# Remote-controlled slope mower with winch

**Who needs it, and why**
- Contractors who mow road, canal and railway banks that are too steep to walk on behind a mower.
- The operator stands clear and guides a petrol rotary mower by radio. On the steepest parts a rope anchored uphill holds it.

**What it must do**
- Work on slopes of 25° on its own and 35° on the rope.
- Carry at least 20 m of 6 mm rope. The rope must still hold when the engine stops.
- Change direction without tearing the turf.
- Reach 5 km/h.
- Keep every corner on the ground when one runs over an 80 mm hump.
- Cut at least 550 mm wide.
- Change its cutting height by hand, without tools, with 150 N at most: a range of 40 mm or more in at least four steps, all between 50 and 150 mm above the ground.
- Run for half an hour at full power on one filling.

**Safety**
- Blade tips no faster than 96 m/s, and at rest within 7 s of a stop.
- The engine stops on a lost signal, a dead supply or a button on the machine.

**Limits**
- Fits a trailer bed of 1.45 x 1.25 m, however it was left standing.
- 210 kg at most, ready to work.
- 12 V electrics.
- Rain, wet grass, flying stones, and posts met at walking pace.
- Another team makes the body covers. Leave fixings for them; the bonnet's must take a 200 N push.

**Business**
- 300 a year, at a middle price.
- We are a sheet-metal, welding and machining shop. There is no money for press tools, and only a little for patterns and moulds.

---

## What the slope asks for

I size everything at the 210 kg limit, a weight of 2,060 N.

- **On the rope, 35°:** 2,060 × sin 35° = 1,180 N. I design the winch for 1,500 N.
- **Off the rope, 25°:** 870 N along the slope. With the centre of mass taken at 370 mm, a lower wheel carries about 675 N upright and 315 N sideways. Doubled for jolts, that is 1,350 N and about 650 N.
- **Driving:** a wheel with 1,030 N on it and a grip of 0.7 pushes 720 N, or 120 N·m at a 165 mm radius.
- **Tipping:** the nearest ground contact is 370 mm from the centre line, so at 35° the centre of mass must stay below 370 / tan 35° = 528 mm. The engine stands between 196 and 551 mm, and the deck and wheels are lower.

## Moving without tearing turf

| Choice | Option | Verdict |
|---|---|---|
| Changing direction | Tracks or skid steering | Turns by scrubbing; loses |
| | Four wheels steered together | The body keeps its heading; chosen |
| Power to a swivelling wheel | A hydraulic motor in each wheel | Four motors, and hoses that wind up; loses |
| | Bevel gears in each leg | Cut gears to shim in every casting; loses on cost |
| | Chain inside the leg | Bought chain, endless swivel; chosen |
| Winch power | 12 V motor | 1,180 N at 0.3 m/s is 350 W, or 30 A before losses: a 10 Ah battery lasts 20 minutes; loses |
| | Second hydraulic motor | Shares the travel pump; chosen |

## A leg that swivels without a stop

A vertical shaft runs down through the steering neck. The chain must go round this shaft and then round a horizontal axle, so it has to bend both ways. A roller chain can't; a 4 x 12 round-link chain can. It turns the corner over four 6200 bearings and drives the axle at 5:16. At 120 N·m and a 61 mm radius it pulls 2.0 kN. Two sprung shoes take up slack.

The neck turns in two 6009 bearings, only 26 mm between centres because they share their height with the steering sprocket and the belt pulley. The 720 N push at the ground puts 720 × 448 / 26 = 12.4 kN on the lower one. That is close to its static rating of about 15 kN, which a jolt or a post can exceed, so a wider spacing or stronger bearings have to be worked out before release.

On each side, one worm-geared servo pulls a chain round both legs' 32-tooth sprockets from a 9-tooth one.

## Four wheels on rough ground

Each pair of legs hangs in a wing of bent tube that rocks on a stub. A centre-pivoted bar makes the wings rock in opposite directions, by 3.3° each way. One wheel can then climb 4 × 395 × sin 3.3° = 91 mm while the others stay down.

The wing tube is 31.75 x 2.1 mm. With 1,030 N on a wheel, the outer tube takes three quarters of the bending: 314 N·m / 1,361 mm³ = 231 MPa. That leaves S235 no margin, so it is S355. A jolt of 1,350 N makes it 303 MPa before any side load; the wall and the stub's welds have to be worked out for both together.

## One engine, three jobs

A 7.6 kW engine drives the blade by two V-belts and a 6 cm³ pump by another.

- **Travel:** 3,600 × 6 / 32 = 675 rpm at the motor, then 33.5:66 and 5:16, gives 107 rpm at the wheels, or 6.7 km/h without slip. A V-belt runs to each wing's front leg and a toothed belt on to the rear one.
- **Blade:** 45:60 gives 2,700 rpm. The outermost corner, at 328 mm, runs at 93 m/s.
- **Clutch:** a servo lever swings a sprung idler into the blade belts. Swung back, it presses a brake pad on the pulley.

## Height by one lever

The whole mowing unit slides on rollers, moved by a 45 mm toothed sector on a 397 mm lever. The unit weighs about 70 kg, so without help the handle would carry 690 × 45 / 397 = 78 N. Two springs balance it at half height, so there it doesn't drop when the pawls are drawn. The lever swings 60° in five notches, which moves the deck 47.1 mm. At 64° it would move 50.3 mm, and the lowest cut, 49.7 mm, would be under the 50 mm allowed.

## Holding the rope

The drum takes 28 turns in a layer, so 25 m fills just over three layers. A 17:51 gear pair turns it. At 1,500 N the motor sees 28 N·m, or 55 bar, and a holding valve set to 100 bar keeps the oil in.

The rope leaves through an eye in the nose of a square-tube bow. If it turns square to one side there at 1,500 N, the drilled nose of a 22 x 2 mm tube would see about 250 MPa, counted as a simply supported beam without the welded eye. That is above the yield of S235, so the bow is made of S355 and of larger tube, 25 x 3 mm, whose drilled section is 1.7 times as strong: 250 / 1.7 = 147 MPa. It has to be tested.

## Making 300 a year

| Pieces | Material | Process and what it asks |
|---|---|---|
| Leg housings | A356 | Sand cast with one core, then milled: 1° draft, 3 mm stock |
| Wing tubes | S355 | Bent, ends notched to the stub, welded |
| Side plates, most brackets, oil tank | S235 | Laser cut, bent where needed, many welded: few stock thicknesses |
| Sectors, racks, height guides | S355 | Laser cut, some bent: teeth need no hobbing |
| Deck, belt guard | DC01 | Spun, then drilled: round shapes, no sharp corners |
| Leg shafts, necks, wheel hubs | C45 | Turned, milled or broached; not welded |
| Winch pinion | 42CrMo4, bought quenched and tempered | Turned, hobbed, broached: no hardening afterwards |
| Wheel axles and their chain wheels | S355 | Turned or laser cut, then welded |
| Blade | 42CrMo4 | Laser cut, bent, hardened, ground: no notch at the sails |
| Pulleys, except the travel motor's (C45) | 6061-T6 | Turned, the toothed one's gaps end-milled down to its flange, most with broached keyways |
| Wing bushes, guide rollers, shoes | Acetal | Turned or cut |
| Fuel tank, bumpers | HDPE | Rotational moulding: rounded edges, openings drilled later |

The carrier's cross beam is also the oil tank, which saves a separate vessel. I buy the engine, pump, motors, servos, wheels, bearings, belts, chains, valves and electrics.

## Putting it together

1. Build the legs, hooking on each chain while its lid stands off. Mount them in the wings and fit steering chains, belts and encoders.
2. Build the mowing unit with engine, pump, belts and blade.
3. Bring it up into the welded carrier from below; fit lever, pawls and springs.
4. Fit the sway bar and winch.
5. Slide on the wings, clip them, fit the travel belts, and bolt on the wheels.

## Check against the brief

| Target | Verdict |
|---|---|
| 25° free, 35° on the rope | To be tested: grip, whether the winch still pulls 1,180 N after losses, engine lubrication when tilted, and wing strength under side load |
| 20 m of rope | Met: 25 m |
| Rope holds with the engine off | Missed: the valve has margin, but an orbital motor leaks, so the rope can creep. The drum needs a brake that a spring applies and the pump's pressure frees; its place, its torque and the pressure that frees it have to be worked out. The model below has neither this brake nor the blade's second pad, and both hold up its release |
| No torn turf | To be tested |
| 5 km/h | Met: 6.7 km/h without slip |
| 80 mm hump | Met by the wheels: 91 mm. The deck's edge and the bumpers are 38 to 85 mm above the ground, so in the lower steps the hump can strike them. With a skirt 5 mm longer it would touch them in the top step too, which such ground needs; the buyer has yet to be asked about that restriction. As it is, the skirt still reaches 15 mm below the blade, and the top step leaves 5 mm for the tyres to squash; whether that is enough has to be tested |
| 550 mm cut | Met: 650 mm |
| Height range and steps | Met: 47.1 mm, five steps |
| All steps from 50 to 150 mm | Met on unsquashed tyres: the lowest is 100 - 47.1 = 52.9 mm, the highest 100 mm. The lowest leaves 2.9 mm for the tyres to squash; whether that is enough has to be tested. If not, a swing of 55° still moves the deck 43.2 mm and leaves 6.8 mm |
| 150 N by hand | To be tested; 78 N plus friction even without springs |
| Half an hour | To be tested: 2.4 litres at about 3.6 litres an hour is 40 minutes |
| 96 m/s | Met at 3,600 rpm: 93 m/s. The governor's stop has to be sealed below 3,700 rpm, where the limit is near |
| Blade at rest in 7 s | Missed with a dead supply: the servo can't brake then, and the blade runs down with the engine. Its worm gear also locks the pad on the lever, so the pulley needs a second pad that a spring applies and current holds off; its place, and its stopping time with the engine still belted on, have to be worked out. With a live supply, the servo's braking is to be tested |
| Engine stops | To be tested: its run solenoid needs current, which passes the button and which the receiver must cut on a lost signal |
| 1.45 x 1.25 m | Met: about 1.28 x 1.10 m with the wheels at their worst angles |
| 210 kg | Not shown yet: 185 kg dry, about 191 kg with petrol and oil. That leaves 19 kg for the covers, the drum's brake, the second pad and any stronger neck bearings and wing tubes, all still to be weighed |
| 12 V | Met: battery, servos, pump actuator, controller and beacon are all 12 V |
| Weather, stones, posts | To be tested; bumpers guard the deck between the wheels |
| Cover fixings, 200 N | Bonnet feet about 75 MPa, or 150 MPa if one takes the whole push, against a yield of 235 MPa; the whole mounting to be tested with the covers |
| Middle price | Not costed, nor are the casting pattern, two moulds and two spinning formers; no press tools needed |

One more weak spot remains. At 25° off the rope each travel belt pulls about 340 N on a 67 mm pulley, near the limit for so narrow a belt. It goes on the test list.

A winch stalled at 100 bar would load the pinion's teeth to about 390 MPa, which can pass the yield of C45. So a pressure-reducing valve, in one block with the holding valve and ahead of it, caps the winch at 55 bar and leaves the wheels their full pressure: 390 × 55 / 100 = 215 MPa on the teeth. Its spring side opens into the holding valve's pilot hose, so it needs no drain of its own. Before losses, the rope then pulls 1,500 N from a full drum and 2,040 N from the first layer. A jerk on the rope gets past this valve: at twice 1,180 N the bow sees 147 × 2,360 / 1,500 = 230 MPa, and the teeth 215 × 2,360 / 1,500 = 340 MPa. The pinion is therefore of quenched and tempered 42CrMo4, which yields at about 650 MPa in this size.

design.py (build123d, millimetres) builds the pieces and their assembly, and ends with product, the parts list, where each made piece names the folder of its shop programs. Its other words: bodies: what moves as one, the first standing still; joins: how the copies of a body hold; joints: a tree, each at 0 in the pose drawn; stops: copies that meet at the end of a range; loops: pins that close a linkage; couples: gears, screws, belts and cables; rolls: how it runs on the floor; springs: their two ends; cables: drawn only; order: each copy with the way it comes from, and how far; show: about six seconds of the product at work; along: threaded on before the wire is fixed; bends: pressed aside as the other moves; yearly: how many are made in a year; spec: the ratings, loads, sizes and flows of such a product. Part 1 of 4:

FILE: design.py
"""Radio-controlled slope mower with winch, without its covers. The winch end (-x) is the front."""
from math import acos, asin, atan2, cos, degrees, hypot, pi, radians, sin, tan

from build123d import *


T1, T2, T3, T5, T6, T8, T10, T13 = 1.21, 2.66, 3.04, 4.76, 6.35, 7.94, 9.53, 12.7  # stock sheet
BEND_R = {T2: 3, T3: 3.5, T5: 5.5, T6: 8}
CLEAR = {3: 3.4, 4: 4.5, 5: 5.5, 6: 6.6, 8: 9, 10: 11, 12: 13.5}
PITCH = {3: 0.5, 4: 0.7, 5: 0.8, 6: 1, 8: 1.25, 10: 1.5, 12: 1.75}
GROOVE = {17: (16.2, 1, 1.1), 30: (28.6, 1.5, 1.6), 45: (42.5, 1.75, 1.85)}  # DIN 471: root, ring, width
BEARINGS = {6003: (17, 35, 10, 22.8), 6004: (20, 42, 12, 28.2), 6009: (45, 75, 16, 54), 6200: (10, 30, 9, 16.4), 6206: (30, 62, 16, 40)}  # bore, outside, width, inner ring
KEYWAY, KEY_PLAY = {5: (3, 2.3), 6: (3.5, 2.8), 8: (4, 3.3)}, 0.07  # DIN 6885: depth in shaft and hub; the hub is D10

# Wheel legs, about their steering axes
LEG_X, LEG_Y, AXLE_Z = 395, 382, 165
TYRE_D, TYRE_W, TYRE_X, STUD_R = 330, 127, 12, 32
LEG_BACK, LID_X, LEG_TOP, ARM_Z, KNEE_Z = -97, -65, 390, 340, 296
CASE_R, ARM_R, CASE_WALL, LEG_STOCK, LEG_DRAFT = 83, 68, 12, 3, 1
OPENING_Z, ROOF_Z, NECK_BORE, NECK_SCREW_R, NECK_FLANGE = 280, 379, 56, 39, 7
CHAIN_PITCH, STEER_TEETH, SERVO_TEETH = 12.7, 32, 9
LINK_D, LINK_PITCH, LINK_W, LINKS = 4, 12, 13.6, 68  # EN 818-7 hoist chain 4 x 12
SMALL_POCKETS, AXLE_POCKETS, LINK_GROOVE = 5, 16, 5  # every second link lies in a pocket; the others stand in the groove
CHAIN_X, CHAIN_Z, CORNER_R = -79, 369, 17
ROLLER_X, ROLLER_Z = CHAIN_X + CORNER_R, CHAIN_Z - CORNER_R
KNEE_BORE, KNEE_PLUG_L, KNEE_WEB, SPACER_D, SPACER_L, MIDDLE_L = 32, 15, 6, 15.875, 23, 14
SHOE_AT, SHOE_R, SHOE_PIVOT, SHOE_T, SHOE_BACK, SHOE_SWING = (61, 263), 30, (55, 230), 19.05, 44, 20.4
SHOE_X, SHOE_SPRING_Z, SHOE_SEAT, SHOE_COIL, SHOE_WIRE, SHOE_FITTED = -76, 260, 4, 8, 0.9, 26
LID_SCREWS = [(s * y, z) for y, z in ((38.5, 98.5), (77, AXLE_Z), (64, 279)) for s in (1, -1)]
AXLE_SEATS, HUB_X, HUB_END = (-46, -16), -4, 28  # 6004
SHAFT_SEATS = (386, 451)  # 6003
SHAFT_KEY, HUB_KEY = (17, 5, 18, 471), (20, 6, 25, 13)  # shaft, width, length, place
SWIVEL_SEATS, SWIVEL_TOP = (414, 440), 456  # 6009
STEER_Z = LEG_TOP + NECK_FLANGE

# Wings
WING_Z, TUBE_D, TUBE_WALL, LOOP_R = 441, 31.75, 2.1, 68
STUB_D, STUB_JOURNAL, STUB_FILLET = 34.925, 30, 1.2
WING_OUT, WING_IN, SWAY_X, SWAY_Y, KINK_X = 405, 308, -291, 249, -130
BRIDGE_R, BRIDGE_ANGLE, BRIDGE_HALF, BRIDGE_W, EAR_Z, EAR_PITCH = 83, 16, 92, 46, 20, 30
BRIDGE_Z, COVER_H, COVER_W, IDLER_AT, IDLER_D = WING_Z + TUBE_D / 2, 70, 20, 38, 55
BELT_TEETH, BELT_R, GAP_R, GAP_L, BELT_Z, PULLEY_Z, PULLEY_TOP = 48, 37.6, 37, 18, 472, 461, 482  # HTD 5M
V_PULLEY_R, MOTOR_PULLEY_R, V_STEP, V_SCREW_R, TAKE_UP, MOTOR_SLIDE = 66, 33.5, 14, 26, 7, 12
V_BELT_Z = PULLEY_TOP + 9
SERVO_AT, CHAIN_IDLER_AT, SERVO_REACH, SERVO_SCREW_R = (-15, 364), (-55, 372), 18.5, 25
SERVO_Z, ENCODER_Z, ENCODER_SCREW = STEER_Z - SERVO_REACH, 495, 24
TANK_HALF, TANK_Y, TANK_W, TANK_Z, TANK_H, TANK_WALL = 262, -365, 97, 484, 64, 4
TANK_FOOT_X, OUTLET_X, FILL_X = 235, 195, 150

# Carrier
PLATE_Y, BRACKET_Y, PLATE_TOP, REAR_X = 203, 279, 480, 372
STUB_CLIP = PLATE_Y - 8.3  # leaves room for four coats of paint
BEAM_FRONT, BEAM_REAR, BEAM_Z, BEAM_TOP = -280, -147, 385, 465
CROSS_AT, SLEEVE_D, OIL_OUTLET_AT, MOTOR_PORTS = (-56, 350), 88.9, (-185, 75), [(0, 14), (0, -14)]
DRAIN_AT, HOLD_AT, HOLD_X, HOLD_STUDS, HOLD_H = (-250, 70), (-250, -72), 30, [(15, 20), (15, -20)], 30  # HOLD_X is between its two cartridges
MOTOR_NOSE, MOTOR_END = 6.5, 26  # the shaft's shoulder and end
MOTOR_X, MOTOR_Z, MOTOR_SCREW_R, FILLER_AT, FILLER_TILT, FILLER_L = -207, BEAM_TOP + T8, 24, (-186, 174), 12, 72
MOTOR_CLAMPS, MOTOR_TAIL, JACK_DROP = [(70, 17), (70, -17)], 97, 26  # from the motor's axis and face
BUSH_D, RIVET_R, SWAY_H, SWAY_SCREW_Y, SWAY_SWING = 40, 28, 42, 200, 3.85
GUIDE_X, GUIDE_Y, GUIDE_W, GUIDE_D, GUIDE_TOP, ROLLER_D = 44, 226, 44, 32, 540, 43.7
GUIDE_ROLLERS, PLATE_LOW = [(0, 278), (0, 390), (88, 334)], 260
LEVER_AT, LEVER_L, LEVER_ANGLE, LEVER_SWING, LEVER_SPLAY, LEVER_Y = (108, 440), 397, 27, 60, 11, 219
SECTOR_M, SECTOR_TEETH, QUADRANT_R, NOTCHES, TAB_R, TAB_HALF, LEVER_KNEE = 3, 30, 54, 5, 75, 14, 130
SECTOR_R = SECTOR_M * SECTOR_TEETH / 2
SPRING_Y, SPRING_Z, SPRING_L, ANCHOR_ANGLE, ANCHOR_SCREWS, ANCHOR_Z = 245, 215, 340, 29, (-118, -62), 508
LIFT_COIL, LIFT_WIRE, PEG_D = 26, 3.5, 10  # at half height, the springs balance the mowing unit
PAWL_TRAVEL, PAWL_L, GRIP_TURN = 6, 31, 20
HOOD_Z, HOOD_X, HOOD_Y, HOOD_R, HOOD_LEG, HOOD_D, HOOD_WALL, HOOD_FOOT_AT = 547, -165, 148, 50, 150, 19.05, 1.6, (-120, 219)
REAR_SCREWS, MOUNTS = [(REAR_X - 32, z) for z in (398, 426)], [(y, z) for y in (0, 140) for z in (350, 420)]

# Mowing unit, at its highest
DECK_R, DECK_TOP, DECK_H, DECK_CORNER, BLADE_Z, BLADE_L, BLADE_W = 362, 196, 111, 50, 100, 650, 60
UNDER_Z, TRAY_Z, TRAY_X, TRAY_Y = DECK_TOP - T2 - T3, 243, 169, 243.5
BATTERY_TRAY_Z, TRAY_LEG_X, TRAY_LEG_Y = 270, (70, 174), (224, 256)  # above the rear tyre's sweep
BUMPER_R, BUMPER_HALF, BUMPER_Z, BUMPER_H, BUMPER_WALL, BUMPER_SCREWS = 460, 178, 85, 35, 3.5, (-19, 0, 19)
BUMPER_HOLE = 16  # the screw's way in
BUMPER_TIP = (225, -301)  # it ends short of where a dropping tyre sweeps
GUARD_Z, GUARD_FLOOR, GUARD_TOP_R, GUARD_STUD_R = 115, (224, 122), 294, 304  # the belt guard's inside
ENGINE_X, ENGINE_SCREW, CRANK_L, STARTER_AT, FUEL_FILTER_AT, SPINDLE_SCREW_R = 170, 90, 62, (288, -118), (55, -135), 50
PUMP_AT, PUMP_TURN, PUMP_STUD, PUMP_EAR = (-120, 175), -31, 65, 13
ENGINE_PULLEY_R, BLADE_PULLEY_R, BLADE_BELT_Z, PUMP_BELT_Z, DECK_PULLEY_Z = 45, 60, (135, 147), 176, 127
BRAKE_DRUM_TOP, KEEPER_L, KEEPER_GAP = 164, 60, 3
SPINDLE_SEATS, BLADE_PIN_X, SPINDLE_KEY = (196, 246), 21, (30, 8, 25, 152)  # 6206
CLUTCH_AT, CLUTCH_IDLER_AT, CLUTCH_IDLER_D, BRAKE_AT, BRAKE_H = (-15, -120), (99, -53), 70, (-82, -70), 17
CLUTCH_SWING, CLUTCH_OVER, IDLER_YIELD = 20.9, 9, 13  # degrees of the lever to the brake and past the belt's first touch; of the arm on the lever
IDLER_PIVOT, IDLER_TAIL, IDLER_STOP_R, CLUTCH_COIL, CLUTCH_WIRE, CLUTCH_FITTED = (21, -97), 62, 28, 18, 2.8, 86
CLUTCH_Z = DECK_TOP - SERVO_REACH - T6

# Winch
CHEEK_Y, CHEEK_TOP, CHEEK_LIP, DRUM_AT, DRUM_HALF, FLANGE_R, CORE_D, COIL_R = 106, 410, 148, (-390, 330), 85, 78, 76.2, 59
GEAR_M, PINION_TEETH, RING_TEETH, WINCH_ANGLE, WINCH_EAR = 2.5, 17, 51, 40, 48
PINION_X = GEAR_M * (RING_TEETH - PINION_TEETH) / 2
PRESSER_AT, PRESSER_BAR, PRESSER_Y, CUP_X, TAIL_Z, CUP_H = (-500, 388), (-395, 428), 57, -337, 400, 28
PRESSER_D, PRESSER_BAR_D, PRESSER_HALF, PRESSER_COIL, PRESSER_WIRE = 25.4, 22.225, DRUM_HALF + 4.5, 19, 1.6
PRESSER_FITTED = CHEEK_TOP + T5 + CUP_H - 4 - TAIL_Z
CHEEK_SCREWS, BEACON_AT, BEACON_Z, CAGE_R, CAGE_H, CAGE_WIRE = [(x, 134) for x in (-349, -329)], (-494, 134), 566, 40, 44, 4
BOW_AT, BOW_TILT, BOW_L, BOW_S, BOW_R, SOCKET_S = (-420, 308), 16, 270, 25, 75, 31.75
BUTTON_AT, BUTTON_Y, BUTTON_TILT, PANEL_Z, VALVE_AT, VALVE_LEAN = (-424, 402), -143, 35, 47, 88, 18
BOW_Y, SOCKET_L, SOCKET_SCREW, BOW_VENT = CHEEK_Y + T5 + SOCKET_S / 2, 70, 40, 130
EYE_D, EYE_BORE, EYE_FLANGE, EYE_TAIL, EYE_MOUTHS = 14, 9, 7, 3, (6, 2)
BOW_SECTION, SOCKET_SECTION = dict(w=BOW_S, h=BOW_S, wall=3, r=6), dict(w=SOCKET_S, h=SOCKET_S, wall=3, r=5)

# Hoses
ELBOW_R, LOOP_BEND, HOSE_BEND, THIN_BEND = 16, 55, 45, 30  # bend radii; the last is for the pilot and the fuel

UP, DOWN, FRONT, REAR, FAR, NEAR = (0, 0, 1), (0, 0, -1), (-1, 0, 0), (1, 0, 0), (0, 1, 0), (0, -1, 0)
BASE = (Align.CENTER, Align.CENTER, Align.MIN)
HANG = (Align.CENTER, Align.CENTER, Align.MAX)
CUT, KEEP = Mode.SUBTRACT, Mode.INTERSECT


# ---------------------------------------------------------------- sketching aids

def polar(r, angle, centre=(0, 0)):
    return centre[0] + r * cos(radians(angle)), centre[1] + r * sin(radians(angle))


def ring(r, count, start=0):
    return [polar(r, start + 360 / count * k) for k in range(count)]


def facing(point, way=UP):
    return Location(Plane(point, z_dir=way))


def shape(*corners):
    """A face through corners (x, y) or (x, y, radius)."""
    face = Face(Wire.make_polygon([c[:2] for c in corners]))
    for x, y, r in (c for c in corners if len(c) == 3 and c[2]):
        face = face.fillet_2d(r, [face.vertices().sort_by_distance((x, y, 0))[0]])
    return face if face.normal_at().Z > 0 else -face


def outline(*corners, mode=Mode.ADD):
    add(shape(*corners), mode=mode)


def rectangle(x0, y0, x1, y1, r=0, mode=Mode.ADD):
    outline((x0, y0, r), (x1, y0, r), (x1, y1, r), (x0, y1, r), mode=mode)


def tab(width, height, r=4):
    """The outline of a flange, from its bend outward."""
    outline((0, 0), (width, 0), (width, height, r), (0, height, r))


def circles(d, *centres, mode=CUT):
    with Locations(*centres or [(0, 0)]):
        Circle(d / 2, mode=mode)


def turn(*corners, mode=Mode.ADD):
    """Revolves a half section of corners (r, z) or (r, z, radius) about z."""
    revolve(Plane.XZ * shape(*corners), Axis.Z, mode=mode)


def rod(d, z0, z1, *places, mode=Mode.ADD):
    with Locations(*places or [(0, 0)]), Locations((0, 0, z0)):
        Cylinder(d / 2, z1 - z0, align=BASE, mode=mode)


def bore(d, z0, z1, *places):
    rod(d, z0, z1, *places, mode=CUT)


def break_ends(part, size=0.5):
    """Chamfers the round edges of both end faces."""
    levels = part.edges().filter_by(GeomType.CIRCLE).group_by(Axis.Z)
    chamfer(levels[0] + levels[-1], size)


def seat(bearing):
    """The radius of a bearing's seat, N7."""
    return BEARINGS[bearing][1] / 2 - 0.01


def slip_seat(bearing):
    """The radius of a seat that its bearing slides into, H7."""
    return BEARINGS[bearing][1] / 2 + 0.012


def journal(bearing):
    """The radius of its shaft, k5."""
    return BEARINGS[bearing][0] / 2 + 0.005


def slots(d, travel, *centres, angle=0):
    """Holes drawn out so far each way."""
    with Locations(*centres):
        SlotCenterToCenter(2 * travel, d, rotation=angle, mode=CUT)


def clip_groove(d, z):
    root, _, width = GROOVE[d]
    turn((root / 2, z), (d, z), (d, z + width), (root / 2, z + width), mode=CUT)


def key_seat(d, width, length, z):
    slot = Face(belt_line([(0, z + s * (length - width) / 2, width / 2) for s in (1, -1)]))
    extrude(Plane.YZ.offset(d / 2 - KEYWAY[width][0]) * slot, width, dir=REAR, mode=CUT)


def keyway(d, width, z0, z1):
    half, top = (width + KEY_PLAY) / 2, d / 2 + KEYWAY[width][1]
    extrude(Pos(Z=z0) * shape((0, -half), (top, -half), (top, half), (0, half)), z1 - z0, mode=CUT)


def v_section(r, z, depth, angle=38):
    """ISO 4183 SPZ flanks about pitch radius r: 8.5 wide there."""
    return [(r + h, z + s * (4.25 + h * tan(radians(angle / 2)))) for h, s in ((2.5, -1), (2.5, 1), (-depth, 1), (-depth, -1))]


def v_groove(r, z):
    """ISO 4183: 34 degrees on pulleys up to 80 across, round which the belt's flanks bulge."""
    turn(*v_section(r, z, 8.5, 34 if 2 * r <= 80 else 38), mode=CUT)


def fold(plane, a, b, angle, t, r=None):
    """Adds a bend on the sheet's edge a-b (metal to its right), up if the angle is positive; gives the flange's plane."""
    r = r or BEND_R[t]
    length, height = hypot(b[0] - a[0], b[1] - a[1]), t + r if angle > 0 else -r
    edge = Location(plane) * Pos(*a) * Rot(Z=degrees(atan2(b[1] - a[1], b[0] - a[0])))
    section = edge * (Plane.XZ * shape((0, 0), (length, 0), (length, t), (0, t)))
    revolve(section, Axis((0, 0, height), (angle, 0, 0)).located(edge), abs(angle))
    return Plane(edge * Pos(Z=height) * Rot(X=angle) * Pos(Z=-height))


def headings(wheels):
    """The direction of each run between wheels (x, y, r); r is negative where the line turns right."""
    return [degrees(atan2(y1 - y0, x1 - x0) + asin((r0 - r1) / hypot(x1 - x0, y1 - y0)))
            for (x0, y0, r0), (x1, y1, r1) in zip(wheels, wheels[1:] + wheels[:1])]


def belt_line(wheels, out=0, closed=True):
    edges, ways = [], headings(wheels)
    on = lambda wheel, way: polar(wheel[2] + out, way - 90, wheel)
    for k, wheel in enumerate(wheels if closed else wheels[:-1]):
        if wheel[2]:
            wrap = (ways[k] - ways[k - 1]) % (360 if wheel[2] > 0 else -360)
            edges.append(Edge.make_three_point_arc(*[on(wheel, ways[k - 1] + f * wrap) for f in (0, 0.5, 1)]))
        edges.append(Edge.make_line(on(wheel, ways[k]), on(wheels[(k + 1) % len(wheels)], ways[k])))
    return Wire(edges)


def band(wheels, inner, outer):
    add(Face(belt_line(wheels, outer), [belt_line(wheels, inner)]))


def pitch_r(teeth):
    return CHAIN_PITCH / 2 / sin(pi / teeth)


def sprocket(teeth, root=4.4):
    r = pitch_r(teeth)
    low = polar(root, 112, (r, 0))
    high = polar(8, 22, low)
    flip = lambda p: (p[0], -p[1])
    gap = Face(Wire([Edge.make_three_point_arc(low, (r - root, 0), flip(low)), *Wire.make_polygon([flip(low), flip(high), high, low], close=False).edges()]))
    Circle(r + 2.4)
    with PolarLocations(0, teeth):
        add(gap, mode=CUT)


def link_r(pockets):
    """The mean radius of a link chain on its wheel."""
    return LINK_PITCH / 2 / tan(pi / 2 / pockets)


def pocket_r(pockets):
    """The pitch radius of that wheel, through the end wires of the lying links."""
    return hypot(LINK_PITCH / sin(pi / 2 / pockets), LINK_D / cos(pi / 2 / pockets)) / 2


def pocket_wheel(pockets):
    """One cheek of a link chain's wheel: a lying link seats in each pocket, and a tooth bears on its end. The flanks are flat"""
    r, half = pocket_r(pockets), (LINK_PITCH + LINK_D) / 2
    angle = degrees(asin(half / r))
    wire, flank = polar(r, angle), angle + 15
    touch, floor = polar(1.8, flank + 90, wire), wire[0] - LINK_D / 2
    side = [(*polar((floor - touch[0]) / cos(radians(flank)), flank, touch), 2.4), polar(4, flank, touch), (r + 8, half)]
    Circle(r + 2.5)
    with PolarLocations(0, pockets):
        add(shape(*side, *[(c[0], -c[1], *c[2:]) for c in side[::-1]]), mode=CUT)


def link_pins(path, gaps, pitch=CHAIN_PITCH):
    """Where along its path a chain's pins or links lie: in the gaps that it wraps, and evenly between them."""
    stops = sorted(path.param_at_point(p) for p in gaps if path.distance_to(p) < 1e-6)
    pins = []
    for u, v in zip(stops, stops[1:] + [stops[0] + 1]):
        count = round((v - u) * path.length / pitch)
        pins += [(u + (v - u) * k / count) % 1 for k in range(count)]
    return pins


def gear(module, teeth, tip, root, backlash):
    """Involute teeth of 20 degrees, one of them on the x axis; tip and root are in modules."""
    r = module * teeth / 2
    base, top, low = r * cos(radians(20)), r + tip * module, r - root * module
    involute = lambda at: tan(acos(base / at)) - acos(base / at)
    half = lambda at: degrees((pi * module / 2 - backlash) / (2 * r) + involute(r) - involute(max(at, base)))
    edges, arc = [], lambda *points: Edge.make_three_point_arc(*points)
    for k in range(teeth):
        a, step = 360 / teeth * k, 360 / teeth
        for s in (-1, 1):
            edges.append(arc(*[polar(at, a + s * half(at)) for at in (low, (low + r) / 2, r)]))
            edges.append(arc(*[polar(at, a + s * half(at)) for at in (r, (r + top) / 2, top)]))
        edges.append(arc(*[polar(top, a + s * half(top)) for s in (-1, 0, 1)]))
        edges.append(arc(polar(low, a + half(low)), polar(low, a + step / 2), polar(low, a + step - half(low))))
    face = Face(Wire(edges))
    return face if face.normal_at().Z > 0 else -face


def shaft_flats(play, mode=CUT):
    """The servo shaft's end: 15 across, 9 over the flats."""
    add(Face(Wire.make_circle(7.5 + play)) & Face.make_rect(20, 9 + 2 * play), mode=mode)


def make_tube(d, wall, length):
    with BuildPart() as tube:
        with BuildSketch():
            Circle(d / 2)
            if wall:
                circles(d - 2 * wall)
        extrude(amount=length)
    return tube.part


def make_swept_tube(line, d, wall):
    with BuildPart() as tube:
        with BuildSketch(Plane(line @ 0, z_dir=line % 0)):
            Circle(d / 2)
            circles(d - 2 * wall)
        sweep(path=line)
    return tube.part


def handed(part, hand):
    return part if hand > 0 else part.mirror(Plane.XY)


# ---------------------------------------------------------------- wheel legs

def leg_front(inset, top=400):
    half = ARM_R - inset
    corners = [(half, KNEE_Z, 0), (half, top, 0), (-half, top, 0), (-half, KNEE_Z, 0)]
    return Face(belt_line([(0, AXLE_Z, CASE_R - inset)] + corners))

def make_leg_blank():
    """The casting's outside, with stock on its top and its lid face; it parts at y = 0."""
    with BuildPart() as blank:
        with BuildSketch(Plane.XZ):
            outline((LEG_BACK, 70), (LID_X + LEG_STOCK, 70), (LID_X + LEG_STOCK, KNEE_Z + 2, 10), (-27, ARM_Z, 15), (80, ARM_Z),
                    (80, LEG_TOP + LEG_STOCK), (LEG_BACK, LEG_TOP + LEG_STOCK, 48))
        extrude(amount=CASE_R + 2, both=True, taper=LEG_DRAFT)
        extrude(Plane.YZ * leg_front(0), 120, both=True, mode=KEEP)
        with BuildSketch():
            Circle(ARM_R + 1)
            rectangle(-110, -90, 0, 90)
        extrude(amount=400, mode=KEEP)
    return blank.part


def make_leg_hollow(prints=8):
    """The chain case, open at the lid and at the neck."""
    with BuildPart() as hollow:
        with BuildSketch(Plane.XZ):
            outline((-90, 70), (LID_X + prints, 70), (LID_X + prints, OPENING_Z), (-70, OPENING_Z), (-70, KNEE_Z + 4, 10), (-30, ARM_Z + 7, 15),
                    (80, ARM_Z + 7), (80, ROOF_Z), (-90, ROOF_Z, 30))
        extrude(amount=CASE_R, both=True)
        extrude(Plane.YZ * leg_front(CASE_WALL), 120, both=True, mode=KEEP)
        with BuildSketch():
            Circle(ARM_R - CASE_WALL + 1)
            rectangle(-110, -90, 0, 90)
        extrude(amount=400, mode=KEEP)
        fillet([e for e in hollow.edges().group_by(Axis.X)[0] if abs(e.center().Y) > 1], 3)
        with Locations((ROLLER_X, 0, ROLLER_Z)):  # a web across the knee bears the pin between the chain's two runs
            Box(58, KNEE_WEB, 58, mode=CUT)
        fillet(hollow.edges(Select.NEW), 2)
        rod(NECK_BORE - 2 * LEG_STOCK, ROOF_Z - 1, LEG_TOP + prints)
    return hollow.part

def make_leg_housing():
    with BuildPart() as housing:
        add(make_leg_blank())
        add(make_leg_hollow(), mode=CUT)
        split(bisect_by=Plane.XY.offset(LEG_TOP), keep=Keep.BOTTOM)
        with BuildSketch(Plane.YZ.offset(LID_X)):
            rectangle(-90, 70, 90, KNEE_Z - 2)
        extrude(amount=10, mode=CUT)
        bore(NECK_BORE, ROOF_Z - 1, LEG_TOP)
        bore(8, ROOF_Z - 1, LEG_TOP, *ring(NECK_SCREW_R, 3))
        bore(6, ARM_Z - 1, ARM_Z + 8)  # for the encoder's rod or a plug
        bore(6, -16, 0, *[facing((LID_X, y, z), REAR) for y, z in LID_SCREWS])
        bore(10, -CASE_R, CASE_R, facing((SHOE_X, 0, SHOE_SPRING_Z), FAR))
        bore(9.97, -CASE_R, CASE_R, facing((ROLLER_X, 0, ROLLER_Z), FAR))
        bore(KNEE_BORE, -KNEE_WEB, CASE_R, facing((ROLLER_X, 0, ROLLER_Z), FAR))  # the rollers go in here, as one set on their pin
    return housing.part


def make_roller_spacer(length):
    return make_tube(SPACER_D, 2.8, length)


def make_middle_spacer():  # its collar carries the pin in the housing's web
    with BuildPart() as spacer:
        rod(KNEE_BORE - 0.1, (MIDDLE_L - KNEE_WEB) / 2, (MIDDLE_L + KNEE_WEB) / 2)
        break_ends(spacer)
        rod(SPACER_D, 0, MIDDLE_L)
        bore(10.02, 0, MIDDLE_L)
    return spacer.part


def make_knee_plug():
    with BuildPart() as plug:
        rod(KNEE_BORE - 0.1, ARM_R - KNEE_PLUG_L, ARM_R)
        break_ends(plug)
        bore(9.97, 0, ARM_R)
    return plug.part


def make_leg_neck():
    (low, high), r = SHAFT_SEATS, slip_seat(6003)
    with BuildPart() as neck:
        turn((r, low), (NECK_BORE / 2 - 0.05, low), (NECK_BORE / 2 - 0.05, LEG_TOP), (47, LEG_TOP), (47, STEER_Z), (26.8, STEER_Z),
             (26.8, SWIVEL_SEATS[0]), (journal(6009), SWIVEL_SEATS[0]), (journal(6009), PULLEY_Z), (r, PULLEY_Z), (r, high), (15, high), (15, low + 10), (r, low + 10))
        break_ends(neck)
        clip_groove(45, SWIVEL_TOP)
        bore(CLEAR[8], LEG_TOP, STEER_Z, *ring(NECK_SCREW_R, 3))
    return neck.part


def make_steering_sprocket():  # ISO 606 08B-1
    with BuildPart() as wheel:
        with BuildSketch():
            sprocket(STEER_TEETH)
            circles(54)
            slots(CLEAR[8], 1.5, *PolarLocations(NECK_SCREW_R, 3).local_locations, angle=90)  # to set the wheels parallel
        extrude(amount=T6)
    return wheel.part


def make_leg_shaft(front=False):
    top, root = PULLEY_TOP - 0.5 if front else PULLEY_TOP + 4, round(link_r(SMALL_POCKETS) - LINK_W / 2, 2) - 0.02  # the standing links ride on the groove's root
    with BuildPart() as shaft:
        turn((0, CHAIN_Z - LINK_GROOVE), (root, CHAIN_Z - LINK_GROOVE), (root, CHAIN_Z + LINK_GROOVE), (11, CHAIN_Z + LINK_GROOVE), (11, SHAFT_SEATS[0]), (journal(6003), SHAFT_SEATS[0]), (journal(6003), PULLEY_Z), (8.49, PULLEY_Z + 1), (8.49, top), (0, top))
        chamfer(shaft.edges().sort_by(Axis.Z)[-1], 0.5)
        with BuildSketch(Plane.XY.offset(CHAIN_Z - LINK_W / 2), Plane.XY.offset(CHAIN_Z + LINK_GROOVE / 2)):
            pocket_wheel(SMALL_POCKETS)
        extrude(amount=(LINK_W - LINK_GROOVE) / 2)
        if front:  # solid under the V-belt's pull; a screw clamps its pulleys
            bore(6, top - 18, top)
        else:  # the encoder's rod passes
            bore(8, CHAIN_Z - LINK_W, top)
            clip_groove(17, PULLEY_TOP)
        key_seat(*SHAFT_KEY)
    return shaft.part


def leg_chain_line():
    r, (y, z), bend = link_r(SMALL_POCKETS), SHOE_AT, -SHOE_R - LINK_W / 2
    loop = belt_line([(ROLLER_X, -r, 0), (0, 0, r), (ROLLER_X, r, 0)], closed=False)
    drop = belt_line([(-r, ROLLER_Z, 0), (-y, z, bend), (0, AXLE_Z, link_r(AXLE_POCKETS)), (y, z, bend), (r, ROLLER_Z, 0)], closed=False)
    mx, mz = polar(CORNER_R, 135, (ROLLER_X, ROLLER_Z))
    corners = [Edge.make_three_point_arc((ROLLER_X, y, CHAIN_Z), (mx, y, mz), (CHAIN_X, y, ROLLER_Z)) for y in (r, -r)]
    return Wire([*(Pos(Z=CHAIN_Z) * loop).edges(), *(Plane.YZ.offset(CHAIN_X) * drop).edges(), *corners])


def make_leg_chain():  # round links, which bend both ways
    path, r, half = leg_chain_line(), (LINK_W - LINK_D) / 2, (LINK_PITCH + 2 * LINK_D - LINK_W) / 2
    seats = [(x, y, CHAIN_Z) for x, y in ring(link_r(SMALL_POCKETS), 2 * SMALL_POCKETS)]
    seats += [(CHAIN_X, y, AXLE_Z + z) for y, z in ring(link_r(AXLE_POCKETS), 2 * AXLE_POCKETS)]
    places = link_pins(path, seats, LINK_PITCH)
    first = max(range(LINKS), key=lambda k: (path @ places[k]).X)  # a lying link
    oval = belt_line([(0, -half, r), (0, half, r)])
    link = Rot(X=90) * Solid.sweep(Face(Wire.make_circle(LINK_D / 2, Plane(oval @ 0, z_dir=oval % 0))), oval)
    with BuildPart() as chain:
        for k, u in enumerate(places):
            p = path @ u
            add(Plane(p, x_dir=(min(p.X - ROLLER_X, 0), 0, max(p.Z - ROLLER_Z, 0)), z_dir=path % u) * Rot(Z=90 * (k - first)) * link)
    return chain.part


def make_chain_shoe():  # its spring takes up the slack run; the pulling run pushes it aside. It hinges at its foot
    top = SHOE_AT[1] + 9
    with BuildPart() as shoe:
        with BuildSketch():
            circles(2 * SHOE_R, SHOE_AT, mode=Mode.ADD)
            rectangle(0, SHOE_PIVOT[1], SHOE_BACK, top, 2, mode=KEEP)
            add(Face(belt_line([(*polar(SHOE_R - 7, 220, SHOE_AT), 6.5), (*SHOE_PIVOT, 7)])))
            circles(6.2, SHOE_PIVOT)
        extrude(amount=SHOE_T / 2, both=True)
        bore(SHOE_COIL + 1, -SHOE_SEAT, 0, facing((SHOE_BACK, SHOE_SPRING_Z, 0), REAR))
    return shoe.part


def make_shoe_spring():
    return make_tube(SHOE_COIL, SHOE_WIRE, SHOE_FITTED)


def make_leg_lid():  # bedded on sealant; the case is packed with grease
    with BuildPart() as lid:
        with BuildSketch():
            add(leg_front(-2))
            rectangle(-90, 70, 90, KNEE_Z - 5, mode=KEEP)
            circles(50.2, (0, AXLE_Z))
            circles(CLEAR[6], *LID_SCREWS)
            circles(5.98, SHOE_PIVOT, (-SHOE_PIVOT[0], SHOE_PIVOT[1]))
        extrude(amount=T6)
    return lid.part


def make_axle_boss():
    (inner, outer), r = AXLE_SEATS, slip_seat(6004)
    with BuildPart() as boss:
        turn((21.5, LID_X), (25, LID_X), (25, LID_X + T6), (28, LID_X + T6), (28, HUB_X), (r, HUB_X), (r, outer), (18.5, outer),
             (18.5, inner + 12), (r, inner + 12), (r, inner - 1), (21.5, inner - 3))
        break_ends(boss)
    return boss.part


def make_wheel_axle():
    cheek = LINK_GROOVE / 2 + T5
    with BuildPart() as axle:
        turn((0, CHAIN_X - cheek - 0.5), (10, CHAIN_X - cheek - 0.5), (10, CHAIN_X + cheek), (12.5, CHAIN_X + cheek), (12.5, AXLE_SEATS[0]), (journal(6004), AXLE_SEATS[0]),
             (journal(6004), HUB_X - 1), (9.99, HUB_X), (9.99, HUB_END - 1), (0, HUB_END - 1))
        break_ends(axle)
        bore(8, HUB_END - 25, HUB_END)
        key_seat(*HUB_KEY)
    return axle.part


def make_spacer(d, hole, z0, z1):
    with BuildPart() as spacer:
        rod(d, z0, z1)
        bore(hole, z0, z1)
        break_ends(spacer)
    return spacer.part


def make_bearing_spacer():  # keeps the hub screw's pull off the balls
    return make_spacer(26, 20.2, AXLE_SEATS[0] + BEARINGS[6004][2], AXLE_SEATS[1])


def make_shaft_spacer():  # likewise
    return make_spacer(21, 17.2, SHAFT_SEATS[0] + BEARINGS[6003][2], SHAFT_SEATS[1])


def make_sprocket_spacer():  # keeps the groove between the two cheeks
    return make_spacer(34, 20.2, -LINK_GROOVE / 2, LINK_GROOVE / 2)


def make_axle_sprocket():  # one of the wheel's two cheeks
    with BuildPart() as wheel:
        with BuildSketch():
            pocket_wheel(AXLE_POCKETS)
            with PolarLocations(0, 4):
                add(Face(Wire.make_circle(50)) & shape((7, 7, 14), (60, 7), (60, 60), (7, 60)), mode=CUT)
            circles(20.2)
        extrude(amount=T5)
    return wheel.part


def make_wheel_hub():
    with BuildPart() as hub:
        turn((10, HUB_X), (14, HUB_X), (14, HUB_X + 1), (18, HUB_X + 1), (18, TYRE_X - 8), (44, TYRE_X - 8), (44, TYRE_X), (17, TYRE_X), (17, HUB_END), (10, HUB_END))
        break_ends(hub)
        bore(10, 0, TYRE_X, *ring(STUD_R, 3))
        keyway(20, 6, HUB_X, HUB_END)
    return hub.part


def make_rim():  # 3.50 x 6
    with BuildPart() as rim:
        turn((17.2, 0), (73, 0), (73, -47), (86, -54), (86, -51), (76, -45), (76, 45), (86, 51), (86, 54), (73, 47), (73, 3), (17.2, 3))
        bore(CLEAR[10], 0, 3, *ring(STUD_R, 3))
    return rim.part


def make_tyre():
    r, w = TYRE_D / 2, TYRE_W / 2
    with BuildPart() as tyre:
        turn((76, -45), (86, -51), (100, -w, 30), (r, -w, 50), (r, w, 50), (100, w, 30), (86, 51), (76, 45))
    return tyre.part


def make_toothed_pulley():
    with BuildPart() as pulley:
        turn((8.5, PULLEY_Z), (11, PULLEY_Z), (11, PULLEY_Z + 1.5), (41, PULLEY_Z + 1.5), (41, PULLEY_Z + 3), (BELT_R, PULLEY_Z + 3), (BELT_R, PULLEY_TOP), (8.5, PULLEY_TOP))
        with BuildSketch(Plane.XY.offset(PULLEY_TOP - GAP_L)):
            with PolarLocations(GAP_R + 1.6, BELT_TEETH):
                SlotOverall(6.4, 3.2)
        extrude(amount=20, mode=CUT)
        bore(6, PULLEY_Z, PULLEY_TOP, *ring(V_SCREW_R, 6, 30))
        keyway(17, 5, PULLEY_Z, PULLEY_TOP)
    return pulley.part


# ---------------------------------------------------------------- wings

LOOP = [(0, WING_OUT, 0), (-LEG_X, LEG_Y, LOOP_R), (SWAY_X, SWAY_Y + LOOP_R, LOOP_R), (KINK_X, WING_IN - LOOP_R, -LOOP_R), (0, WING_IN, 0)]
LOOP_START, LOOP_END, NOTCH_D = 7, 6, 35  # the tube is cut this short of the stub's axis, then notched to it


def wing_line():
    line = belt_line(LOOP, closed=False)
    return line.trim(LOOP_START / line.length, 1 - LOOP_END / line.length)


def make_wing_tube():
    with BuildPart() as tube:
        add(make_swept_tube(wing_line(), TUBE_D, TUBE_WALL))
        bore(NOTCH_D, WING_IN - 30, WING_OUT + 30, facing((0, 0, 0), FAR))
    return tube.part


def make_wing_stub():
    start, shoulder, end, r = PLATE_Y - 15, BRACKET_Y + T5 + 6, WING_OUT + 20, STUB_JOURNAL / 2 - 0.03
    with BuildPart() as stub:
        turn((0, start), (r, start), (r, shoulder, STUB_FILLET), (STUB_D / 2, shoulder), (STUB_D / 2, end), (0, end))
        break_ends(stub, 1)
        bore(25, end - 70, end)
        clip_groove(STUB_JOURNAL, STUB_CLIP)
    return stub.part


def make_wing_plate():
    r, (way_in, way_out) = 52.6, headings(LOOP)[:2]
    with BuildPart() as plate:
        with BuildSketch():
            add(Face(belt_line([(*polar(-90, way_in, polar(r, way_in - 90)), 0), (0, 0, r), (*polar(70, way_out, polar(r, way_out - 90)), 0)])))
            with Locations(Rot(Z=-BRIDGE_ANGLE)):
                rectangle(BRIDGE_R - BRIDGE_W / 2, -90, 150, 90, mode=CUT)
            circles(88.2)
        extrude(amount=T5 / 2, both=True)
    return plate.part


def make_swivel_housing():
    (low, high), r = SWIVEL_SEATS, slip_seat(6009)
    with BuildPart() as housing:
        turn((r, low - 2), (44, low - 2), (44, SWIVEL_TOP), (r, SWIVEL_TOP), (r, high), (34.5, high), (34.5, low + 16), (r, low + 16))
        break_ends(housing)
    return housing.part


def ear_holes(d, x, y):
    circles(d, (x - EAR_PITCH / 2, y), (x + EAR_PITCH / 2, y))


def make_bridge():
    set_back, w = T5 + BEND_R[T5], BRIDGE_W / 2
    half = BRIDGE_HALF - set_back
    with BuildPart() as bridge:
        with BuildSketch():
            Rectangle(2 * half, BRIDGE_W)
            circles(CLEAR[6])
            slots(8.4, 18, (IDLER_AT, 0), (-IDLER_AT, 0))
        extrude(amount=T5)
        for s in (1, -1):
            with BuildSketch(fold(Plane.XY, (s * half, s * w), (s * half, -s * w), 90, T5)):
                tab(BRIDGE_W, EAR_Z + 8 - set_back, 7)
                ear_holes(CLEAR[6], w, EAR_Z - set_back)
            extrude(amount=T5)
    return bridge.part


def make_cover_bracket(hand):
    half, w, leg = BRIDGE_HALF - T5 - T6 - BEND_R[T6], BRIDGE_W / 2, COVER_H - T6 - BEND_R[T6] - EAR_Z
    with BuildPart() as bracket:
        with BuildSketch():
            rectangle(-half, w - COVER_W, half, w)
        extrude(amount=T6)
        for s, a, b in ((1, w, w - COVER_W), (-1, w - COVER_W, w)):
            x = lambda u: u if s > 0 else COVER_W - u
            with BuildSketch(fold(Plane.XY, (s * half, a), (s * half, b), -90, T6)):
                outline((x(0), 0), (x(COVER_W), 0), (x(COVER_W), leg - 14, 4), (x(BRIDGE_W), leg - 8, 6), (x(BRIDGE_W), leg + 9, 7), (x(0), leg + 9, 7))
                ear_holes(6, x(w), leg)
            extrude(amount=T6)
    return bracket.part if hand > 0 else bracket.part.mirror(Plane.XZ)


def make_cover_support():
    w = BRIDGE_W / 2
    with BuildPart() as support:
        with BuildSketch():
            outline((-w, -8, 6), (w, -8, 6), (w, 8, 5), (12, 20, 8), (12, 52), (-12, 52), (-12, 20, 8), (-w, 8, 5))
            ear_holes(CLEAR[6], 0, 0)
        extrude(amount=T3)
        slope = fold(Plane.XY, (-12, 52), (12, 52), 48, T3)
        with BuildSketch(slope):
            tab(24, 42, 0)
        extrude(amount=T3)
        with BuildSketch(fold(slope, (0, 42), (24, 42), 42, T3)):
            tab(24, 32, 11)
            circles(14, (12, 20))
        extrude(amount=T3)
    return support.part


def make_servo_bracket(hand):
    x0, x1, top = -85, 35, BRIDGE_Z - TUBE_D - SERVO_Z - T5 - BEND_R[T5]
    y0, y1 = WING_IN - 2 + BEND_R[T5], WING_OUT - 3
    with BuildPart() as bracket:
        with BuildSketch():
            rectangle(x0, y0, x1, y1)
            circles(19, SERVO_AT)
            circles(CLEAR[6], *[polar(SERVO_SCREW_R, a, SERVO_AT) for a in (0, 120, 240)])
            slots(CLEAR[8], TAKE_UP, CHAIN_IDLER_AT, angle=60)
        extrude(amount=T5)
        for a, b in (((x0, y1), (x1, y1)), ((x1, y0), (x0, y0))):
            with BuildSketch(fold(Plane.XY, a, b, 90, T5)):
                tab(x1 - x0, top)
                circles(NOTCH_D, (abs(a[0]), top + TUBE_D / 2))
                rectangle(26, 10, x1 - x0 - 26, top - 10, 7, mode=CUT)
            extrude(amount=T5)
    return bracket.part if hand > 0 else bracket.part.mirror(Plane.XZ)


def make_servo_sprocket():  # ISO 606 08B-1
    with BuildPart() as wheel:
        with BuildSketch():
            sprocket(SERVO_TEETH)
            shaft_flats(0.1)
        extrude(amount=T6)
    return wheel.part


def make_steering_chain():  # the plates are drawn as two bands
    big, small = pitch_r(STEER_TEETH), pitch_r(SERVO_TEETH)
    wheels = [(LEG_X, LEG_Y, big), (*SERVO_AT, -small), (*CHAIN_IDLER_AT, 20), (-LEG_X, LEG_Y, big)]
    path = belt_line(wheels)
    gaps = [(x + dx, y + dy, 0) for (x, y, r), n in zip(wheels, (STEER_TEETH, SERVO_TEETH, 0, STEER_TEETH)) for dx, dy in ring(abs(r), n)]
    with BuildPart() as chain:
        with BuildSketch(Plane.XY.offset(3.9), Plane.XY.offset(-6.9)):
            band(wheels, -5.9, 5.9)
        extrude(amount=3)
        rod(8.5, -3.9, 3.9, *[path @ u for u in link_pins(path, gaps)])
    return chain.part


def make_toothed_belt():  # the teeth are left off
    idler = polar(IDLER_AT, 90 - BRIDGE_ANGLE, polar(BRIDGE_R, -BRIDGE_ANGLE, (-LEG_X, LEG_Y)))
    with BuildPart() as belt:
        with BuildSketch():
            band([(LEG_X, LEG_Y, BELT_R), (*idler, IDLER_D / 2), (-LEG_X, LEG_Y, BELT_R)], 0.02, 2.4)
        extrude(amount=7.5, both=True)
    return belt.part


def make_v_belt(wheels):
    way = headings(wheels)[-1]
    with BuildPart() as belt:
        with BuildSketch(Plane(Pos(*polar(wheels[0][2], way - 90, wheels[0])) * Rot(Z=way - 90) * Location(Plane.XZ))):
            outline(*v_section(0, 0, 5.5))
        sweep(path=belt_line(wheels))
    return belt.part


def make_wing_pulley():
    with BuildPart() as pulley:
        turn((17, 0), (38, 0), (38, 1), (V_PULLEY_R + 2.5, 1), (V_PULLEY_R + 2.5, 17), (57, 17), (53, 13), (17, 13))
        v_groove(V_PULLEY_R, V_BELT_Z - PULLEY_TOP)
        bore(CLEAR[6], 0, 17, *ring(V_SCREW_R, 6, 30))
        bore(15, 0, 17, *ring(44, 6))
    return pulley.part


def make_pulley_spacer():
    with BuildPart() as spacer:
        turn((17, 0), (41, 0), (41, V_STEP), (17, V_STEP))  # also the toothed belt's upper flange
        break_ends(spacer)
        bore(CLEAR[6], 0, V_STEP, *ring(V_SCREW_R, 6, 30))
    return spacer.part


def make_encoder_bracket():
    rise, reach = ENCODER_Z - BRIDGE_Z - T5 - 2 * T3 - 2 * BEND_R[T3], BRIDGE_R - 22 - T3 - 2 * BEND_R[T3]
    with BuildPart() as bracket:
        with BuildSketch():
            outline((-12, -15, 5), (22, -15), (22, 15), (-12, 15, 5))
            circles(CLEAR[6])
        extrude(amount=T3)
        riser = fold(Plane.XY, (22, 15), (22, -15), 90, T3)
        with BuildSketch(riser):
            tab(30, rise, 0)
        extrude(amount=T3)
        with BuildSketch(fold(riser, (0, rise), (30, rise), -90, T3)):
            tab(30, reach, 0)
            circles(59, (15, reach), mode=Mode.ADD)
            circles(12, (15, reach))
            circles(3, (15 - ENCODER_SCREW, reach), (15 + ENCODER_SCREW, reach))
        extrude(amount=T3)
    return bracket.part


def make_tank_bracket():
    with BuildPart() as bracket:
        with BuildSketch():
            rectangle(-18, -20, 70, 20, 8)
            circles(CLEAR[8])
        extrude(amount=T5)
    return bracket.part


def make_tank_blank(inset=0):
    w = TANK_W / 2
    with BuildPart() as blank:
        with BuildSketch(Plane.YZ):
            outline((w, 0), (w, TANK_H), (18 - w, TANK_H), (-w, TANK_H - 24), (-w, 0))
            if inset:
                offset(amount=-inset, kind=Kind.INTERSECTION)
        extrude(amount=TANK_HALF - inset, both=True)
        fillet(blank.edges(), 7 - inset)  # round for the powder
    return blank.part

def make_fuel_tank():
    with BuildPart() as tank:
        add(make_tank_blank())
        add(make_tank_blank(TANK_WALL), mode=CUT)
        bore(44, TANK_H - 6, TANK_H, (FILL_X, 8))
        bore(4, 0, 6, (OUTLET_X, 0), (-OUTLET_X, 0))
    return tank.part


# ---------------------------------------------------------------- carrier

PINS = GUIDE_ROLLERS + [LEVER_AT]
PIN_L = BRACKET_Y - PLATE_Y - T5
ANCHOR = Pos(GUIDE_X, SPRING_Y) * Rot(Z=ANCHOR_ANGLE)  # x runs along the spring anchor, to its hook


def bush_and_pin_holes():
    circles(BUSH_D + 0.2, (0, WING_Z))
    circles(5.3, *[(x, WING_Z + z) for x, z in ring(RIVET_R, 4, 45)])
    circles(CLEAR[10], *PINS)

def make_side_plate():
    on = lambda angle, r, aside: polar(aside, angle + 90, polar(r, angle, LEVER_AT))
    low, high = LEVER_ANGLE, LEVER_ANGLE + LEVER_SWING
    with BuildPart() as plate:
        with BuildSketch():
            outline((BEAM_FRONT, BEAM_Z), (-110, BEAM_Z, 20), (-75, 320, 20), (-15, PLATE_LOW, 15), (20, PLATE_LOW, 15), (115, 305, 20), (200, 350, 20), (REAR_X - 12, 350, 10), (REAR_X - 12, 468, 10),
                    (*on(low, 97, -18), 10), on(low, TAB_R + 3, -TAB_HALF), on(low, 40, -TAB_HALF), on(high, 40, TAB_HALF), (*on(high, TAB_R, TAB_HALF), 2),
                    (78, 510, 5), (55, PLATE_TOP, 10), (-135, PLATE_TOP, 10), (-150, BEAM_TOP, 10), (BEAM_FRONT, BEAM_TOP, 10))
            circles(2 * QUADRANT_R, LEVER_AT, mode=Mode.ADD)
            for k in range(NOTCHES):
                with Locations(Pos(*LEVER_AT) * Rot(Z=low + k * LEVER_SWING / (NOTCHES - 1))):
                    rectangle(QUADRANT_R - 6, -3.4, QUADRANT_R + 2, 3.4, 0.5, mode=CUT)
            bush_and_pin_holes()
            circles(CLEAR[8], *REAR_SCREWS)
            circles(TUBE_D + 0.25, CROSS_AT)
            slots(60, 45, (245, 408))  # a window
        extrude(amount=T5)
    return plate.part


def make_cross_bar():  # takes the wings' bending across the carrier
    with BuildPart() as bar:
        rod(TUBE_D, -BRACKET_Y, BRACKET_Y)
        bore(12, BRACKET_Y - 28, BRACKET_Y, facing((0, 0, 0), UP), facing((0, 0, 0), DOWN))
    return bar.part


def make_height_bracket(hand):
    x0, x1, top = -140, 15, PLATE_TOP - BEND_R[T5]
    edge = lambda x: BRACKET_Y - BEND_R[T5] - SPRING_Y - (x - GUIDE_X) * tan(radians(ANCHOR_ANGLE)) - (T5 / 2 + T5 + BEND_R[T5]) / cos(radians(ANCHOR_ANGLE))
    a, b = (-80 - x0, edge(-80)), (-8 - x0, edge(-8))
    with BuildPart() as bracket:
        with BuildSketch():
            outline((x0, top), (x0, 430, 20), (-20, PLATE_LOW, 15), (20, PLATE_LOW, 15), (110, 315, 20), (130, 345, 20), (130, 465, 15), (x1 + 8, top - 5), (x1, top - 5), (x1, top))
            bush_and_pin_holes()
            circles(CLEAR[12], CROSS_AT)
        extrude(amount=T5)
        shelf = fold(Plane.XY, (x0, top), (x1, top), 90, T5)
        with BuildSketch(shelf):
            back = lambda p: polar(-6, 90 - ANCHOR_ANGLE, p)
            outline((0, 0), (x1 - x0, 0), (x1 - x0, 12, 3), back(b), b, a, back(a), (a[0] - 14, a[1] + 2, 3), (0, a[1] + 2, 8))
            circles(CLEAR[8], (HOOD_FOOT_AT[0] - x0, BRACKET_Y - BEND_R[T5] - HOOD_FOOT_AT[1]))
        extrude(amount=T5)
        with BuildSketch(fold(shelf, a, b, -90, T5)):
            tab(hypot(b[0] - a[0], b[1] - a[1]), ANCHOR_Z - PLATE_TOP, 8)
        extrude(amount=T5)
        to_product = Location(Plane.XZ.offset(-BRACKET_Y - T5))
        bore(CLEAR[8], -10, 10, *[to_product.inverse() * ANCHOR * facing((s, 0, ANCHOR_Z), FAR) for s in ANCHOR_SCREWS])
    return handed(bracket.part, hand)


def make_spring_anchor():
    hook = SPRING_Z + SPRING_L
    with BuildPart() as anchor:
        with BuildSketch():
            outline((-134, 496, 5), (-36, 496, 5), (-36, hook + 1, 4), (-15, hook + 1), (-15, hook), (15, hook), (15, hook + 18, 6),
                    (-35, hook + 18, 20), (-56, hook - 5, 20), (-56, 522, 10), (-134, 522, 5))
            circles(CLEAR[8], *[(s, ANCHOR_Z) for s in ANCHOR_SCREWS])
            circles(5, (0, hook + 8))
        extrude(amount=T5 / 2, both=True)
    return anchor.part


def make_lift_spring():  # it hooks round the peg and through the anchor's eye, but is drawn only up to their edges
    return make_tube(LIFT_COIL, LIFT_WIRE, SPRING_L)


def hood_line():
    half = [polar(HOOD_LEG, ANCHOR_ANGLE, (HOOD_X, HOOD_Y)), (HOOD_X, HOOD_Y)]
    with BuildLine() as path:
        FilletPolyline(*half, *[(x, -y) for x, y in half[::-1]], radius=HOOD_R)
    return path.wire()


def make_hood_frame():
    return make_swept_tube(hood_line(), HOOD_D, HOOD_WALL)


def make_hood_foot():
    reach = (HOOD_FOOT_AT[1] - HOOD_Y) * cos(radians(ANCHOR_ANGLE)) - (HOOD_FOOT_AT[0] - HOOD_X) * sin(radians(ANCHOR_ANGLE)) - T5 / 2 - BEND_R[T5]
    rise = HOOD_Z - HOOD_D / 2 - PLATE_TOP - 2 * T5 - BEND_R[T5]
    with BuildPart() as foot:
        with BuildSketch():
            outline((-11, -reach), (11, -reach), (11, 12, 8), (-11, 12, 8))
            circles(CLEAR[8])
        extrude(amount=T5)
        with BuildSketch(fold(Plane.XY, (11, -reach), (-11, -reach), 90, T5)):
            tab(22, rise, 1)
        extrude(amount=T5)
    return foot.part


def make_oil_tank():
    r = 8
    x0, x1, wall = BEAM_FRONT + r + T3, BEAM_REAR - r - T3, BEAM_TOP - BEAM_Z - r - T3
    with BuildPart() as tank:
        with BuildSketch():
            rectangle(x0, -PLATE_Y, x1, PLATE_Y)
            circles(SLEEVE_D + 0.3, (MOTOR_X, 0))
            with Locations(FILLER_AT):
                SlotOverall(46.4, 44.1, mode=CUT)
        extrude(amount=T3)
        for a, b in (((x1, PLATE_Y), (x1, -PLATE_Y)), ((x0, -PLATE_Y), (x0, PLATE_Y))):
            with BuildSketch(fold(Plane.XY, a, b, -90, T3, r)):
                tab(2 * PLATE_Y, wall, 0)
            extrude(amount=T3)
    return tank.part


def make_oil_tank_floor():
    with BuildPart() as floor:
        with BuildSketch():
            rectangle(BEAM_FRONT + T3, -PLATE_Y, BEAM_REAR - T3, PLATE_Y)
            circles(SLEEVE_D + 0.3, (MOTOR_X, 0))
            circles(12, OIL_OUTLET_AT)
            circles(13, DRAIN_AT)
        extrude(amount=T3)
    return floor.part


def make_motor_sleeve():
    return make_tube(SLEEVE_D, 2, BEAM_TOP - BEAM_Z)


def make_motor_seat():
    with BuildPart() as plate:
        with BuildSketch():
            add(Face(belt_line([(0, 0, SLEEVE_D / 2 + 6), *[(x, y, 10) for x, y in MOTOR_CLAMPS[::-1]]])))
            slots(61, MOTOR_SLIDE, (0, 0))
            circles(8, *MOTOR_CLAMPS)
        extrude(amount=T8)
    return plate.part


def make_motor_flange():  # it slides on its seat with the motor; the jack screw in its tail tightens both belts
    half = 28
    with BuildPart() as flange:
        with BuildSketch():
            Circle(40)
            rectangle(0, -half, MOTOR_TAIL, half)
            circles(22)
            circles(CLEAR[6], *ring(MOTOR_SCREW_R, 3, 60))
            slots(CLEAR[8], MOTOR_SLIDE, *MOTOR_CLAMPS)
        extrude(amount=T5)
        with BuildSketch(fold(Plane.XY, (MOTOR_TAIL, half), (MOTOR_TAIL, -half), -90, T5)):
            tab(2 * half, JACK_DROP + 5, 14)
            circles(8, (half, JACK_DROP - BEND_R[T5]))
        extrude(amount=T5)
    return flange.part


def make_filler_neck():
    with BuildPart() as neck:
        turn((17.25, -14), (22, -14), (22, FILLER_L), (18, FILLER_L), (18, FILLER_L - 18), (17.25, FILLER_L - 18))  # M36 x 1.5
    return neck.part


def make_motor_pulley():
    low = V_BELT_Z - MOTOR_Z
    with BuildPart() as pulley:
        turn((8, MOTOR_NOSE), (15, MOTOR_NOSE), (15, low - 8), (MOTOR_PULLEY_R + 2.5, low - 8), (MOTOR_PULLEY_R + 2.5, low + V_STEP + 8), (20, low + V_STEP + 8), (20, MOTOR_END + 0.5), (8, MOTOR_END + 0.5))
        break_ends(pulley)
        for z in (low, low + V_STEP):
            v_groove(MOTOR_PULLEY_R, z)
        keyway(16, 5, 0, MOTOR_END + 1)
    return pulley.part


def make_wing_bush():
    r = STUB_JOURNAL / 2 + 0.1
    with BuildPart() as bush:
        turn((r + 0.5, -14), (BUSH_D / 2 - 0.5, -14), (BUSH_D / 2, -13.5), (BUSH_D / 2, 0), (36, 0), (36, 5.5), (35.5, 6), (r + STUB_FILLET, 6), (r, 6 - STUB_FILLET), (r, -13.5))
        bore(5.1, 0, 6, *ring(RIVET_R, 4, 45))
    return bush.part


def make_roller_pin():
    with BuildPart() as pin:
        rod(20, 0, PIN_L)
        break_ends(pin)
        bore(10, 0, 26)
        bore(10, PIN_L - 26, PIN_L)
    return pin.part
